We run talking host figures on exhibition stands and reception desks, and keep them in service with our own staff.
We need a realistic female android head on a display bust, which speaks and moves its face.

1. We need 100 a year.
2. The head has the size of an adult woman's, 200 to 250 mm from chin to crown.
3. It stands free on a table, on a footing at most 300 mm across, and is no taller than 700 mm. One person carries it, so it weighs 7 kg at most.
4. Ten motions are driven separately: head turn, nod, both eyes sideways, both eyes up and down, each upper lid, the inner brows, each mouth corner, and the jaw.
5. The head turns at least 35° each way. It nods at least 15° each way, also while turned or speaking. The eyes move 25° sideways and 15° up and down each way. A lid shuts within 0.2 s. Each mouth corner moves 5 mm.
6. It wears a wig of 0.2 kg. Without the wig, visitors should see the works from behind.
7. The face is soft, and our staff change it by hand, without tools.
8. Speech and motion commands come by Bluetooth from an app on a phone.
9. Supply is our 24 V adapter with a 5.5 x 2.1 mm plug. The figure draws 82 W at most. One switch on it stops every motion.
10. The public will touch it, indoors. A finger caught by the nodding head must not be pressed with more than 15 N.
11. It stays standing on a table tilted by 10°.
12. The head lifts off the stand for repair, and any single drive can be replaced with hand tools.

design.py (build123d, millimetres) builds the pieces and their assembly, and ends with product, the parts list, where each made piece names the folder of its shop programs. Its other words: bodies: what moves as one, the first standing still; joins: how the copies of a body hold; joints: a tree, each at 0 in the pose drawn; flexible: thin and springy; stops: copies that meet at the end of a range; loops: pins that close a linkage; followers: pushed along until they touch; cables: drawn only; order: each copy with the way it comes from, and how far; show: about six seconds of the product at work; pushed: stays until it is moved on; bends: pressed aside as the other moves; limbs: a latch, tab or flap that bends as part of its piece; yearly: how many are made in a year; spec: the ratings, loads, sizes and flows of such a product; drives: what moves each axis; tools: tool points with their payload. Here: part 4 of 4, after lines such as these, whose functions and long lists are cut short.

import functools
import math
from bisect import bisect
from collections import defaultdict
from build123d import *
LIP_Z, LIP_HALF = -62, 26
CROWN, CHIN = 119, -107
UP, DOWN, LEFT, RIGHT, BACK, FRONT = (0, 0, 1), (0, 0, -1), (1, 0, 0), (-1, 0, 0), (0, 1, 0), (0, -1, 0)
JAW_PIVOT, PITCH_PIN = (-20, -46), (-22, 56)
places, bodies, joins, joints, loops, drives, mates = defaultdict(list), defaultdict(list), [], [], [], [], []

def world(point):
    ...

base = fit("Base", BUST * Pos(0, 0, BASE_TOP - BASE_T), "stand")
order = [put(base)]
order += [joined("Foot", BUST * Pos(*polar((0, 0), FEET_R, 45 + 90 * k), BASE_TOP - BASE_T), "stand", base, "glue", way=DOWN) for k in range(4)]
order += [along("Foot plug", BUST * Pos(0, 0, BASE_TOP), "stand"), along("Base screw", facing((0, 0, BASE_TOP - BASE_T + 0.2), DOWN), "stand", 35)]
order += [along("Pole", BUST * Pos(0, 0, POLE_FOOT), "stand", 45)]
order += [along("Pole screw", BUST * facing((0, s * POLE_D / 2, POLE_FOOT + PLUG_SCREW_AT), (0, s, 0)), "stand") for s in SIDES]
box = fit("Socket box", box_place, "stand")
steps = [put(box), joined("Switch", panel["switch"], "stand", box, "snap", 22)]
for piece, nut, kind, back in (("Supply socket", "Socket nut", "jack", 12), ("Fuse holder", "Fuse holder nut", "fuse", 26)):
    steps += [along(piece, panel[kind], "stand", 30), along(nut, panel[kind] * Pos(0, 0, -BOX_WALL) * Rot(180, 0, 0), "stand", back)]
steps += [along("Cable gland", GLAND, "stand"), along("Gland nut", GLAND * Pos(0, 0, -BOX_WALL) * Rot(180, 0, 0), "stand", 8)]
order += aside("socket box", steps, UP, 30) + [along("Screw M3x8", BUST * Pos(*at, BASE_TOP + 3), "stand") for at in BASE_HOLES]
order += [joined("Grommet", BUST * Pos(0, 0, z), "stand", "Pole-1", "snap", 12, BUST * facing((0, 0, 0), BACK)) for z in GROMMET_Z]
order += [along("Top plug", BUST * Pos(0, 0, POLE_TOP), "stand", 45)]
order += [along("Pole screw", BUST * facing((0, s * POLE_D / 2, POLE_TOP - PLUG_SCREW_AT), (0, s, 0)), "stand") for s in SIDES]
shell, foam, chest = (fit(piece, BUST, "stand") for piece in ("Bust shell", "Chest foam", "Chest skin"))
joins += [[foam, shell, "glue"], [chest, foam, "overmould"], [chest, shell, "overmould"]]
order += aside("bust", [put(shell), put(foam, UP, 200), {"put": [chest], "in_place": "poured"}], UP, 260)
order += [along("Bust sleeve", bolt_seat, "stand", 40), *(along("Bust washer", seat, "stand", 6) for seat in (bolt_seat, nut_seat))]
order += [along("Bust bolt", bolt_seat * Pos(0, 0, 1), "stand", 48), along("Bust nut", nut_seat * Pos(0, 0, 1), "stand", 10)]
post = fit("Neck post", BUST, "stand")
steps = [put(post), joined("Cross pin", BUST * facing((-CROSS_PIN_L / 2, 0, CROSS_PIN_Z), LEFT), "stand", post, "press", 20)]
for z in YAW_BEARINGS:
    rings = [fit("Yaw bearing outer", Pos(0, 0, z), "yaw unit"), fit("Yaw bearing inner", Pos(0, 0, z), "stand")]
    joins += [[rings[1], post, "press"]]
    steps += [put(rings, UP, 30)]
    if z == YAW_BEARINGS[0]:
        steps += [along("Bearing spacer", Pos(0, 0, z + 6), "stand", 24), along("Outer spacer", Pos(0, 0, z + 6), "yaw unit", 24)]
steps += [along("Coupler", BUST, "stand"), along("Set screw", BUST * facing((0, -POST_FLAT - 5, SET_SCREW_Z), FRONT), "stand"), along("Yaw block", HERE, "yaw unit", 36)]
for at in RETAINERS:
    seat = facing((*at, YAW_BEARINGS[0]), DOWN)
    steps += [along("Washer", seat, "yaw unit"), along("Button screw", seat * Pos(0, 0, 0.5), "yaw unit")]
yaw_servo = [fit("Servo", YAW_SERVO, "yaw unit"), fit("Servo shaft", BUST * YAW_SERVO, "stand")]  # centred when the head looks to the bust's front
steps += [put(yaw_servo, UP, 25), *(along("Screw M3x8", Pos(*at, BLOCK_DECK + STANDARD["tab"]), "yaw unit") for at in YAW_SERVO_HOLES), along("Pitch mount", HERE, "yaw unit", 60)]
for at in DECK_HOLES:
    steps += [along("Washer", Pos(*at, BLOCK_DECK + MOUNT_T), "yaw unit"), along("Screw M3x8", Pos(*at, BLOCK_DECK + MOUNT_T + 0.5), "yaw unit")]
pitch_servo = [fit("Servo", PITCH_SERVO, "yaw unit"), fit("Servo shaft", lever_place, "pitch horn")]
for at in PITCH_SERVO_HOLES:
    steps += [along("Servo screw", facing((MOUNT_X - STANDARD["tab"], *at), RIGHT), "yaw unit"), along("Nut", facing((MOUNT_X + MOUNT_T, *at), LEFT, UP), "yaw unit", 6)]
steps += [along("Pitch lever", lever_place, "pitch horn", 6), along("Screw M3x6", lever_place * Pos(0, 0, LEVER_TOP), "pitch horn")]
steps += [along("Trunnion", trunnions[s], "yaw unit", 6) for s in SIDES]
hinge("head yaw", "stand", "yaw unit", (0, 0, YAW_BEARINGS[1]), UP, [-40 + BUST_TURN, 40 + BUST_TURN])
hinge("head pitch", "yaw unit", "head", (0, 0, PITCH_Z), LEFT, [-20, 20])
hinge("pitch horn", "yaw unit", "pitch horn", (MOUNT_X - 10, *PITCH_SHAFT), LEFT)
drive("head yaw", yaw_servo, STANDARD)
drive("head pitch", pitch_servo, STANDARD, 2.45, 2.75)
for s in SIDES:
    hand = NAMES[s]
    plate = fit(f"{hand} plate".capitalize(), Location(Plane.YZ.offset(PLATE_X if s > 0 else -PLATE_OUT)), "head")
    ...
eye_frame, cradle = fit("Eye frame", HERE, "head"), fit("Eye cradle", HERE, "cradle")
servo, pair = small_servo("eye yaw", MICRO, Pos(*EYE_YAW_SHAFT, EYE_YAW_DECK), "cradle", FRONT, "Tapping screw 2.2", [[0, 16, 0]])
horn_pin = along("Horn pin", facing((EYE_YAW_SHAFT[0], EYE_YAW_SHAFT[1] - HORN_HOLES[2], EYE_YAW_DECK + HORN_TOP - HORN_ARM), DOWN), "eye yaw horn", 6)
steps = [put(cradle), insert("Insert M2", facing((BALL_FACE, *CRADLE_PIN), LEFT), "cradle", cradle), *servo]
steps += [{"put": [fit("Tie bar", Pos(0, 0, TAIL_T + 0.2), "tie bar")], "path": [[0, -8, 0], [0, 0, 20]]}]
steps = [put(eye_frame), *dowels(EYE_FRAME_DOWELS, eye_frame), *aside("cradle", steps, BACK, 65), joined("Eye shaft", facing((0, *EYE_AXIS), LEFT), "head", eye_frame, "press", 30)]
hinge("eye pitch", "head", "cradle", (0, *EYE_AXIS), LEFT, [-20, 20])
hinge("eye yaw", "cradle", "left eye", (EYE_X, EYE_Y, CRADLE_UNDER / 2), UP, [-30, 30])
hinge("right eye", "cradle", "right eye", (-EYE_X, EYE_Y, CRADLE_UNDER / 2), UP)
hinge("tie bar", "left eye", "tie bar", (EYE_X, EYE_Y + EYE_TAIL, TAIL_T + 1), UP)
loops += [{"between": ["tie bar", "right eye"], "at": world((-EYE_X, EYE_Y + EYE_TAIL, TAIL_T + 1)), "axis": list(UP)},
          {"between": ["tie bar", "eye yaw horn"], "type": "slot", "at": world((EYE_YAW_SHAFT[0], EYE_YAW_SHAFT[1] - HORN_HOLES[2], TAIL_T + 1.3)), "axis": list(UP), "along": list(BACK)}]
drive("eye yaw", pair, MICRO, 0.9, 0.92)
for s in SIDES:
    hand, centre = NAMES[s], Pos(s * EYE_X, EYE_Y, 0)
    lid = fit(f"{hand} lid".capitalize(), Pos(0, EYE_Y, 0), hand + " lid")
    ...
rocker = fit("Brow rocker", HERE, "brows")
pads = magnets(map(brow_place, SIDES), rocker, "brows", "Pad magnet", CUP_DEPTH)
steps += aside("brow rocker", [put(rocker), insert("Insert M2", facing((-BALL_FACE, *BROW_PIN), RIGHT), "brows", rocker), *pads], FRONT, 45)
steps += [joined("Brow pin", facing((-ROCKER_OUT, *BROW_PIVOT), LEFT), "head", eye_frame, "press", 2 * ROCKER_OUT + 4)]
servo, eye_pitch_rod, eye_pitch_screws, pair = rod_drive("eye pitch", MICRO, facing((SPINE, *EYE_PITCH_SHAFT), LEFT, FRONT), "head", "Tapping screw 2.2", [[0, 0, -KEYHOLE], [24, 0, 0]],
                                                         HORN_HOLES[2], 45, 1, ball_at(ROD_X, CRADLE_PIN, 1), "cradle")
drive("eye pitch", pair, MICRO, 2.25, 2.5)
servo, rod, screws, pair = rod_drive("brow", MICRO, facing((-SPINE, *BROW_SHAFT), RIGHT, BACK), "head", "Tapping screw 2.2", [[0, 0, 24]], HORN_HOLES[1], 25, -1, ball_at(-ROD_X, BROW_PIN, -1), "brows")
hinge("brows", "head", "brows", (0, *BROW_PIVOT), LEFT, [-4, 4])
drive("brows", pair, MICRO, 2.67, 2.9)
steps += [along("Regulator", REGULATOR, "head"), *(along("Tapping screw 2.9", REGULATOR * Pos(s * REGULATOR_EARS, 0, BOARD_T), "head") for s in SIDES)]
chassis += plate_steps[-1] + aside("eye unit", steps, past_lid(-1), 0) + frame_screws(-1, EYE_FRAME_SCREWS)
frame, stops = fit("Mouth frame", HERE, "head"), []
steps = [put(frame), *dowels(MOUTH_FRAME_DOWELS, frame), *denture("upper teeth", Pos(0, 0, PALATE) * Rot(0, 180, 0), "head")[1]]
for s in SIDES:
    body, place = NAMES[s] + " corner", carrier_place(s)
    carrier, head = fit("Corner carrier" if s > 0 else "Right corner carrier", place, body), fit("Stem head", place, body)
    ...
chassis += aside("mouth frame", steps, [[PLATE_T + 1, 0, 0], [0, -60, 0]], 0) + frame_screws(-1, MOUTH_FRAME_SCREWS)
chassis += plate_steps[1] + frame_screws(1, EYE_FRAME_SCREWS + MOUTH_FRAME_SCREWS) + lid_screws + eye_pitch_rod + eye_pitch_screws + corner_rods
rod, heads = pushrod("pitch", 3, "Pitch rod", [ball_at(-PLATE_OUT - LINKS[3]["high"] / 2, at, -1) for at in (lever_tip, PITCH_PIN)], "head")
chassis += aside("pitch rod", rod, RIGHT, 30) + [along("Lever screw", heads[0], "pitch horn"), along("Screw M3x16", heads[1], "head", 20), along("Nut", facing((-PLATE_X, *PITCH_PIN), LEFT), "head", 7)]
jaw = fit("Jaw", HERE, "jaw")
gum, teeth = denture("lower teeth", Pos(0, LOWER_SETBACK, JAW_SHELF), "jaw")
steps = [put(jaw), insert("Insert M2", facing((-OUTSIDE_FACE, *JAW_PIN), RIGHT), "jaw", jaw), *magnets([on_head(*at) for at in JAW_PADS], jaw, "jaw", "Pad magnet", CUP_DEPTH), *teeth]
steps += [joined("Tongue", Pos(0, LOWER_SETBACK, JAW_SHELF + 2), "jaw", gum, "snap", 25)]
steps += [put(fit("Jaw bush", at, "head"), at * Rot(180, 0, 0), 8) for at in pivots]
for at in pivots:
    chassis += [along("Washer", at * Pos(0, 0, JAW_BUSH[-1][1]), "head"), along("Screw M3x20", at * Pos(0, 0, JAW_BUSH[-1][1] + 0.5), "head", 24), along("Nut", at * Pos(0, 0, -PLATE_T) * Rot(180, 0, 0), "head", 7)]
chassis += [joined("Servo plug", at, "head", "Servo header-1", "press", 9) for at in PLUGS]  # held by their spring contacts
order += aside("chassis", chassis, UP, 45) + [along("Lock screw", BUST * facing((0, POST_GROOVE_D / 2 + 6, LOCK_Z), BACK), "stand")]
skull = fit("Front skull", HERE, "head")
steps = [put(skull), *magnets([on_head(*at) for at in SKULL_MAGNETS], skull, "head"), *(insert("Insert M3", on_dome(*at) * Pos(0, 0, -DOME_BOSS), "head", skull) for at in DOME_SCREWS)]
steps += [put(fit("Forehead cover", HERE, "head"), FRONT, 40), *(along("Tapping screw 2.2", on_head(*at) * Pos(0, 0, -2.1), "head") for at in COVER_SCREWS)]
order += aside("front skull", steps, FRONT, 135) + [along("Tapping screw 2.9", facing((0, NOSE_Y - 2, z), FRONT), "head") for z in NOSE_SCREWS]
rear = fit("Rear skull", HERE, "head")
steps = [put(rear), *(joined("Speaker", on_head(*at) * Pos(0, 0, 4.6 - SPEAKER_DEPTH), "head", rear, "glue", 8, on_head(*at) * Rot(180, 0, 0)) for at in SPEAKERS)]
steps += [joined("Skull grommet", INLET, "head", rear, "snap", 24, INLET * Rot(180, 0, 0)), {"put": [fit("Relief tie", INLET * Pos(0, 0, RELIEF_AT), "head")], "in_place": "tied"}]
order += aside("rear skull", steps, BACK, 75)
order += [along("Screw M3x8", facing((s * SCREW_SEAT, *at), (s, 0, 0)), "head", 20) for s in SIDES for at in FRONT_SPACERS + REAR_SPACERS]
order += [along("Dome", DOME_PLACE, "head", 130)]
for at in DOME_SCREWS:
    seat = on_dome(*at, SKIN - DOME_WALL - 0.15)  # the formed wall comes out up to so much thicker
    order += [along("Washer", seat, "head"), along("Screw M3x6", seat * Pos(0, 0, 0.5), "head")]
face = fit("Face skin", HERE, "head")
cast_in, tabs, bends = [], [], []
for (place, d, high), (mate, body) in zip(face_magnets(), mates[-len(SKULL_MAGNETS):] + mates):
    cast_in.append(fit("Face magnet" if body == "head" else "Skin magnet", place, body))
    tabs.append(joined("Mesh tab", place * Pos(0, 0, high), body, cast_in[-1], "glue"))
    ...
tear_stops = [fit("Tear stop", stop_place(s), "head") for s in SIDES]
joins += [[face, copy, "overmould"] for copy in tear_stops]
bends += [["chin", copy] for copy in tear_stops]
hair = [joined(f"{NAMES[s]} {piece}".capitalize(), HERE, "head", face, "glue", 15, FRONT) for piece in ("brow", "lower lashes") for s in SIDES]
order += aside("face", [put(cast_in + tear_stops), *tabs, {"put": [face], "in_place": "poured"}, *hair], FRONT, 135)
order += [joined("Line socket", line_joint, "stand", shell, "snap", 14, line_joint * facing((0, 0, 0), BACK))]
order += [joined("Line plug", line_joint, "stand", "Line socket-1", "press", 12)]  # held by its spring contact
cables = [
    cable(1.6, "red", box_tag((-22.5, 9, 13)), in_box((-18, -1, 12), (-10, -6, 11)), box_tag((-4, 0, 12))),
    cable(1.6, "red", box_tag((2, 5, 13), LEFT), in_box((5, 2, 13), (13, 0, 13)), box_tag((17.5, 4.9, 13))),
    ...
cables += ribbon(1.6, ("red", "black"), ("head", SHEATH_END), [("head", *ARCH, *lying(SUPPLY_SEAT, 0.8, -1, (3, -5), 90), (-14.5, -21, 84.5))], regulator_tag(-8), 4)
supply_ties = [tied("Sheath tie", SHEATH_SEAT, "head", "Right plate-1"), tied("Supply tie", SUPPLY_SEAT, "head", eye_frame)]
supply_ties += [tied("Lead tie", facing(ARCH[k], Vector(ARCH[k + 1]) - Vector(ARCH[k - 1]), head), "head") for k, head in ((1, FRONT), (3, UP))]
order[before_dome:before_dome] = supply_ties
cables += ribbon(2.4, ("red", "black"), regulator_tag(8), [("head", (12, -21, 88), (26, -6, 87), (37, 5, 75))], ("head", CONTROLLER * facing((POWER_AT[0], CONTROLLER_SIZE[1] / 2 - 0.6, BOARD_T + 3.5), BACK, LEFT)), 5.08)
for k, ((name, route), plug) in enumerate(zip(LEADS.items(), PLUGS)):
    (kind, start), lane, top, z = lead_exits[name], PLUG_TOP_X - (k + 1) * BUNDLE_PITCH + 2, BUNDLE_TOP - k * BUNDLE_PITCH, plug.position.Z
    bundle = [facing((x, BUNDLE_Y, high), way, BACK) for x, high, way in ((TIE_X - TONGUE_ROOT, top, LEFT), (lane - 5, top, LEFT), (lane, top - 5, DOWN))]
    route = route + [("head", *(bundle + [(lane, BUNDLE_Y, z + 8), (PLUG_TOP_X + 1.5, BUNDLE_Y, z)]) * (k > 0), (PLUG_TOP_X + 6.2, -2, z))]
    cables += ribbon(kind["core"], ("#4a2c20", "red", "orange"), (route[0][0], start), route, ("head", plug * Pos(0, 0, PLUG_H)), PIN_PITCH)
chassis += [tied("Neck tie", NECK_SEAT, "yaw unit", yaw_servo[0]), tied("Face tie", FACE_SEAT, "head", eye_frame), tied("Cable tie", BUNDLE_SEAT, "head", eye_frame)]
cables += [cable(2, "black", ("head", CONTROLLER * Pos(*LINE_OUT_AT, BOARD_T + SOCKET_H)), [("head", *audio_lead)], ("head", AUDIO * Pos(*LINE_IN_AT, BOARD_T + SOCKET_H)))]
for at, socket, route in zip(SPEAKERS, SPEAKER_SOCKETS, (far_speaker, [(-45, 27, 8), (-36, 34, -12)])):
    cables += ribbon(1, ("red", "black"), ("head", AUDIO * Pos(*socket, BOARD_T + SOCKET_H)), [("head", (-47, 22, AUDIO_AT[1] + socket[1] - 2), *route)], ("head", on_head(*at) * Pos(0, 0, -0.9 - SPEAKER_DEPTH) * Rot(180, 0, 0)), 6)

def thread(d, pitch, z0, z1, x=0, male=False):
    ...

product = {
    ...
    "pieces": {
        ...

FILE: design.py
        "Upper lashes": {"bought": "upper lash strip", "finish": "black fabric", "material": "fabric", "grams": 0.05, "flexible": True},
        "Left lower lashes": {"bought": "lower lash strip, left", "finish": "black fabric", "material": "fabric", "grams": 0.05, "flexible": True},
        "Right lower lashes": {"bought": "lower lash strip, right", "finish": "black fabric", "material": "fabric", "grams": 0.05, "flexible": True},
        "Eye pin": {"bought": "ISO2338 3x20"},
        "Brow pin": {"bought": "ISO2338 3x20"},
        "Stem": {"bought": "ISO2338 3x40"},
        "Dowel": {"bought": "ISO2338 3x10"},
        "Cross pin": {"bought": "ISO2338 3x20"},
        "Clip": {"bought": "DIN6799 2.3"},
        "Shoulder screw": {"bought": "shoulder screw 3 x 2.4, M2 x 2.5", "finish": "stainless steel", "material": "steel", "grams": 0.4, "threads": [thread(2, 0.4, 0, -2.5, male=True)]},
        "Insert M2": {"bought": "INSERT M2x3"},
        "Insert M3": {"bought": "INSERT M3x4"},
        "Base screw": {"bought": "ISO10642 M8x30"},
        "Spacer screw": {"bought": "ISO10642 M3x8"},
        "Pole screw": {"bought": "ISO7380 M5x8"},
        "Button screw": {"bought": "ISO7380 M3x6"},
        "Bust bolt": {"bought": "ISO7380 M5x45"},
        "Trunnion screw": {"bought": "ISO4762 M3x16"},
        "Horn pin": {"bought": "ISO4762 M2x3"},
        "Screw M3x6": {"bought": "ISO7045 M3x6"},
        "Screw M3x8": {"bought": "ISO7045 M3x8"},
        "Servo screw": {"bought": "ISO7045 M3x10"},
        "Lever screw": {"bought": "ISO7045 M3x12"},
        "Screw M3x16": {"bought": "ISO7045 M3x16"},
        "Screw M3x20": {"bought": "ISO7045 M3x20"},
        "Horn screw": {"bought": "ISO7045 M2x4"},
        "Screw M2x5": {"bought": "ISO7045 M2x5"},
        "Screw M2x8": {"bought": "ISO7045 M2x8"},
        "Link screw": {"bought": "ISO7045 M2x10"},
        "Tapping screw 2.2": {"bought": "TAPPING 2.2x6.5"},
        "Tapping screw 2.9": {"bought": "TAPPING 2.9x9.5"},
        "Set screw": {"bought": "ISO4026 M4x5"},
        "Lock screw": {"bought": "ISO4026 M4x6"},
        "Washer": {"bought": "ISO7089 M3"},
        "Nut": {"bought": "ISO10511 M3"},
        "Bust nut": {"bought": "ISO7040 M5"},
    },
    "bodies": dict(bodies), "joins": joins, "joints": joints, "loops": loops, "stops": stops, "drives": drives, "cables": cables, "order": order, "bends": bends,
    "limbs": [{"name": "chin", "of": "Face skin-1", "box": [[-70, -125, -115], [70, 0, LIP_Z]], "at": world((0, *JAW_PIVOT)), "axis": list(LEFT), "range": [0, 12]}],
    "followers": [{"joint": "chin", "between": ["chin", "Jaw-1"], "pushed": True}],
    "tools": [{"on": "Dome-1", "at": world((0, 8, CROWN - 3)), "payload_kg": 0.2}],  # a wig
    "show": [
        {"move": {"eye yaw": -25}, "seconds": 0.4},
        {"move": {"head yaw": -45, "eye yaw": 0, "head pitch": 6}, "seconds": 1.1},
        {"move": {"left lid": 37, "right lid": 37}, "seconds": 0.2},
        {"move": {"left lid": 0, "right lid": 0, "eye yaw": 25}, "seconds": 0.3},
        {"move": {"head yaw": 15, "head pitch": -12, "eye yaw": 0, "eye pitch": 12}, "seconds": 1.2},
        {"move": {"head yaw": 0, "head pitch": 10, "eye pitch": -10, "brows": -4, "left lid": -8, "right lid": -8, "jaw": 5}, "seconds": 0.8},
        {"move": {"head pitch": 0, "eye pitch": 0, "jaw": 1}, "seconds": 0.4},
        {"move": {"jaw": 10}, "seconds": 0.4},
        {"move": {"jaw": 0, "brows": 0, "left corner": 6, "right corner": 6, "left lid": 37, "right lid": 0}, "seconds": 0.6},
        {"move": {"left corner": 0, "right corner": 0, "left lid": 0}, "seconds": 0.7}],
    "spec": {"grams": 6200, "volts": 24, "watts": 82},
}
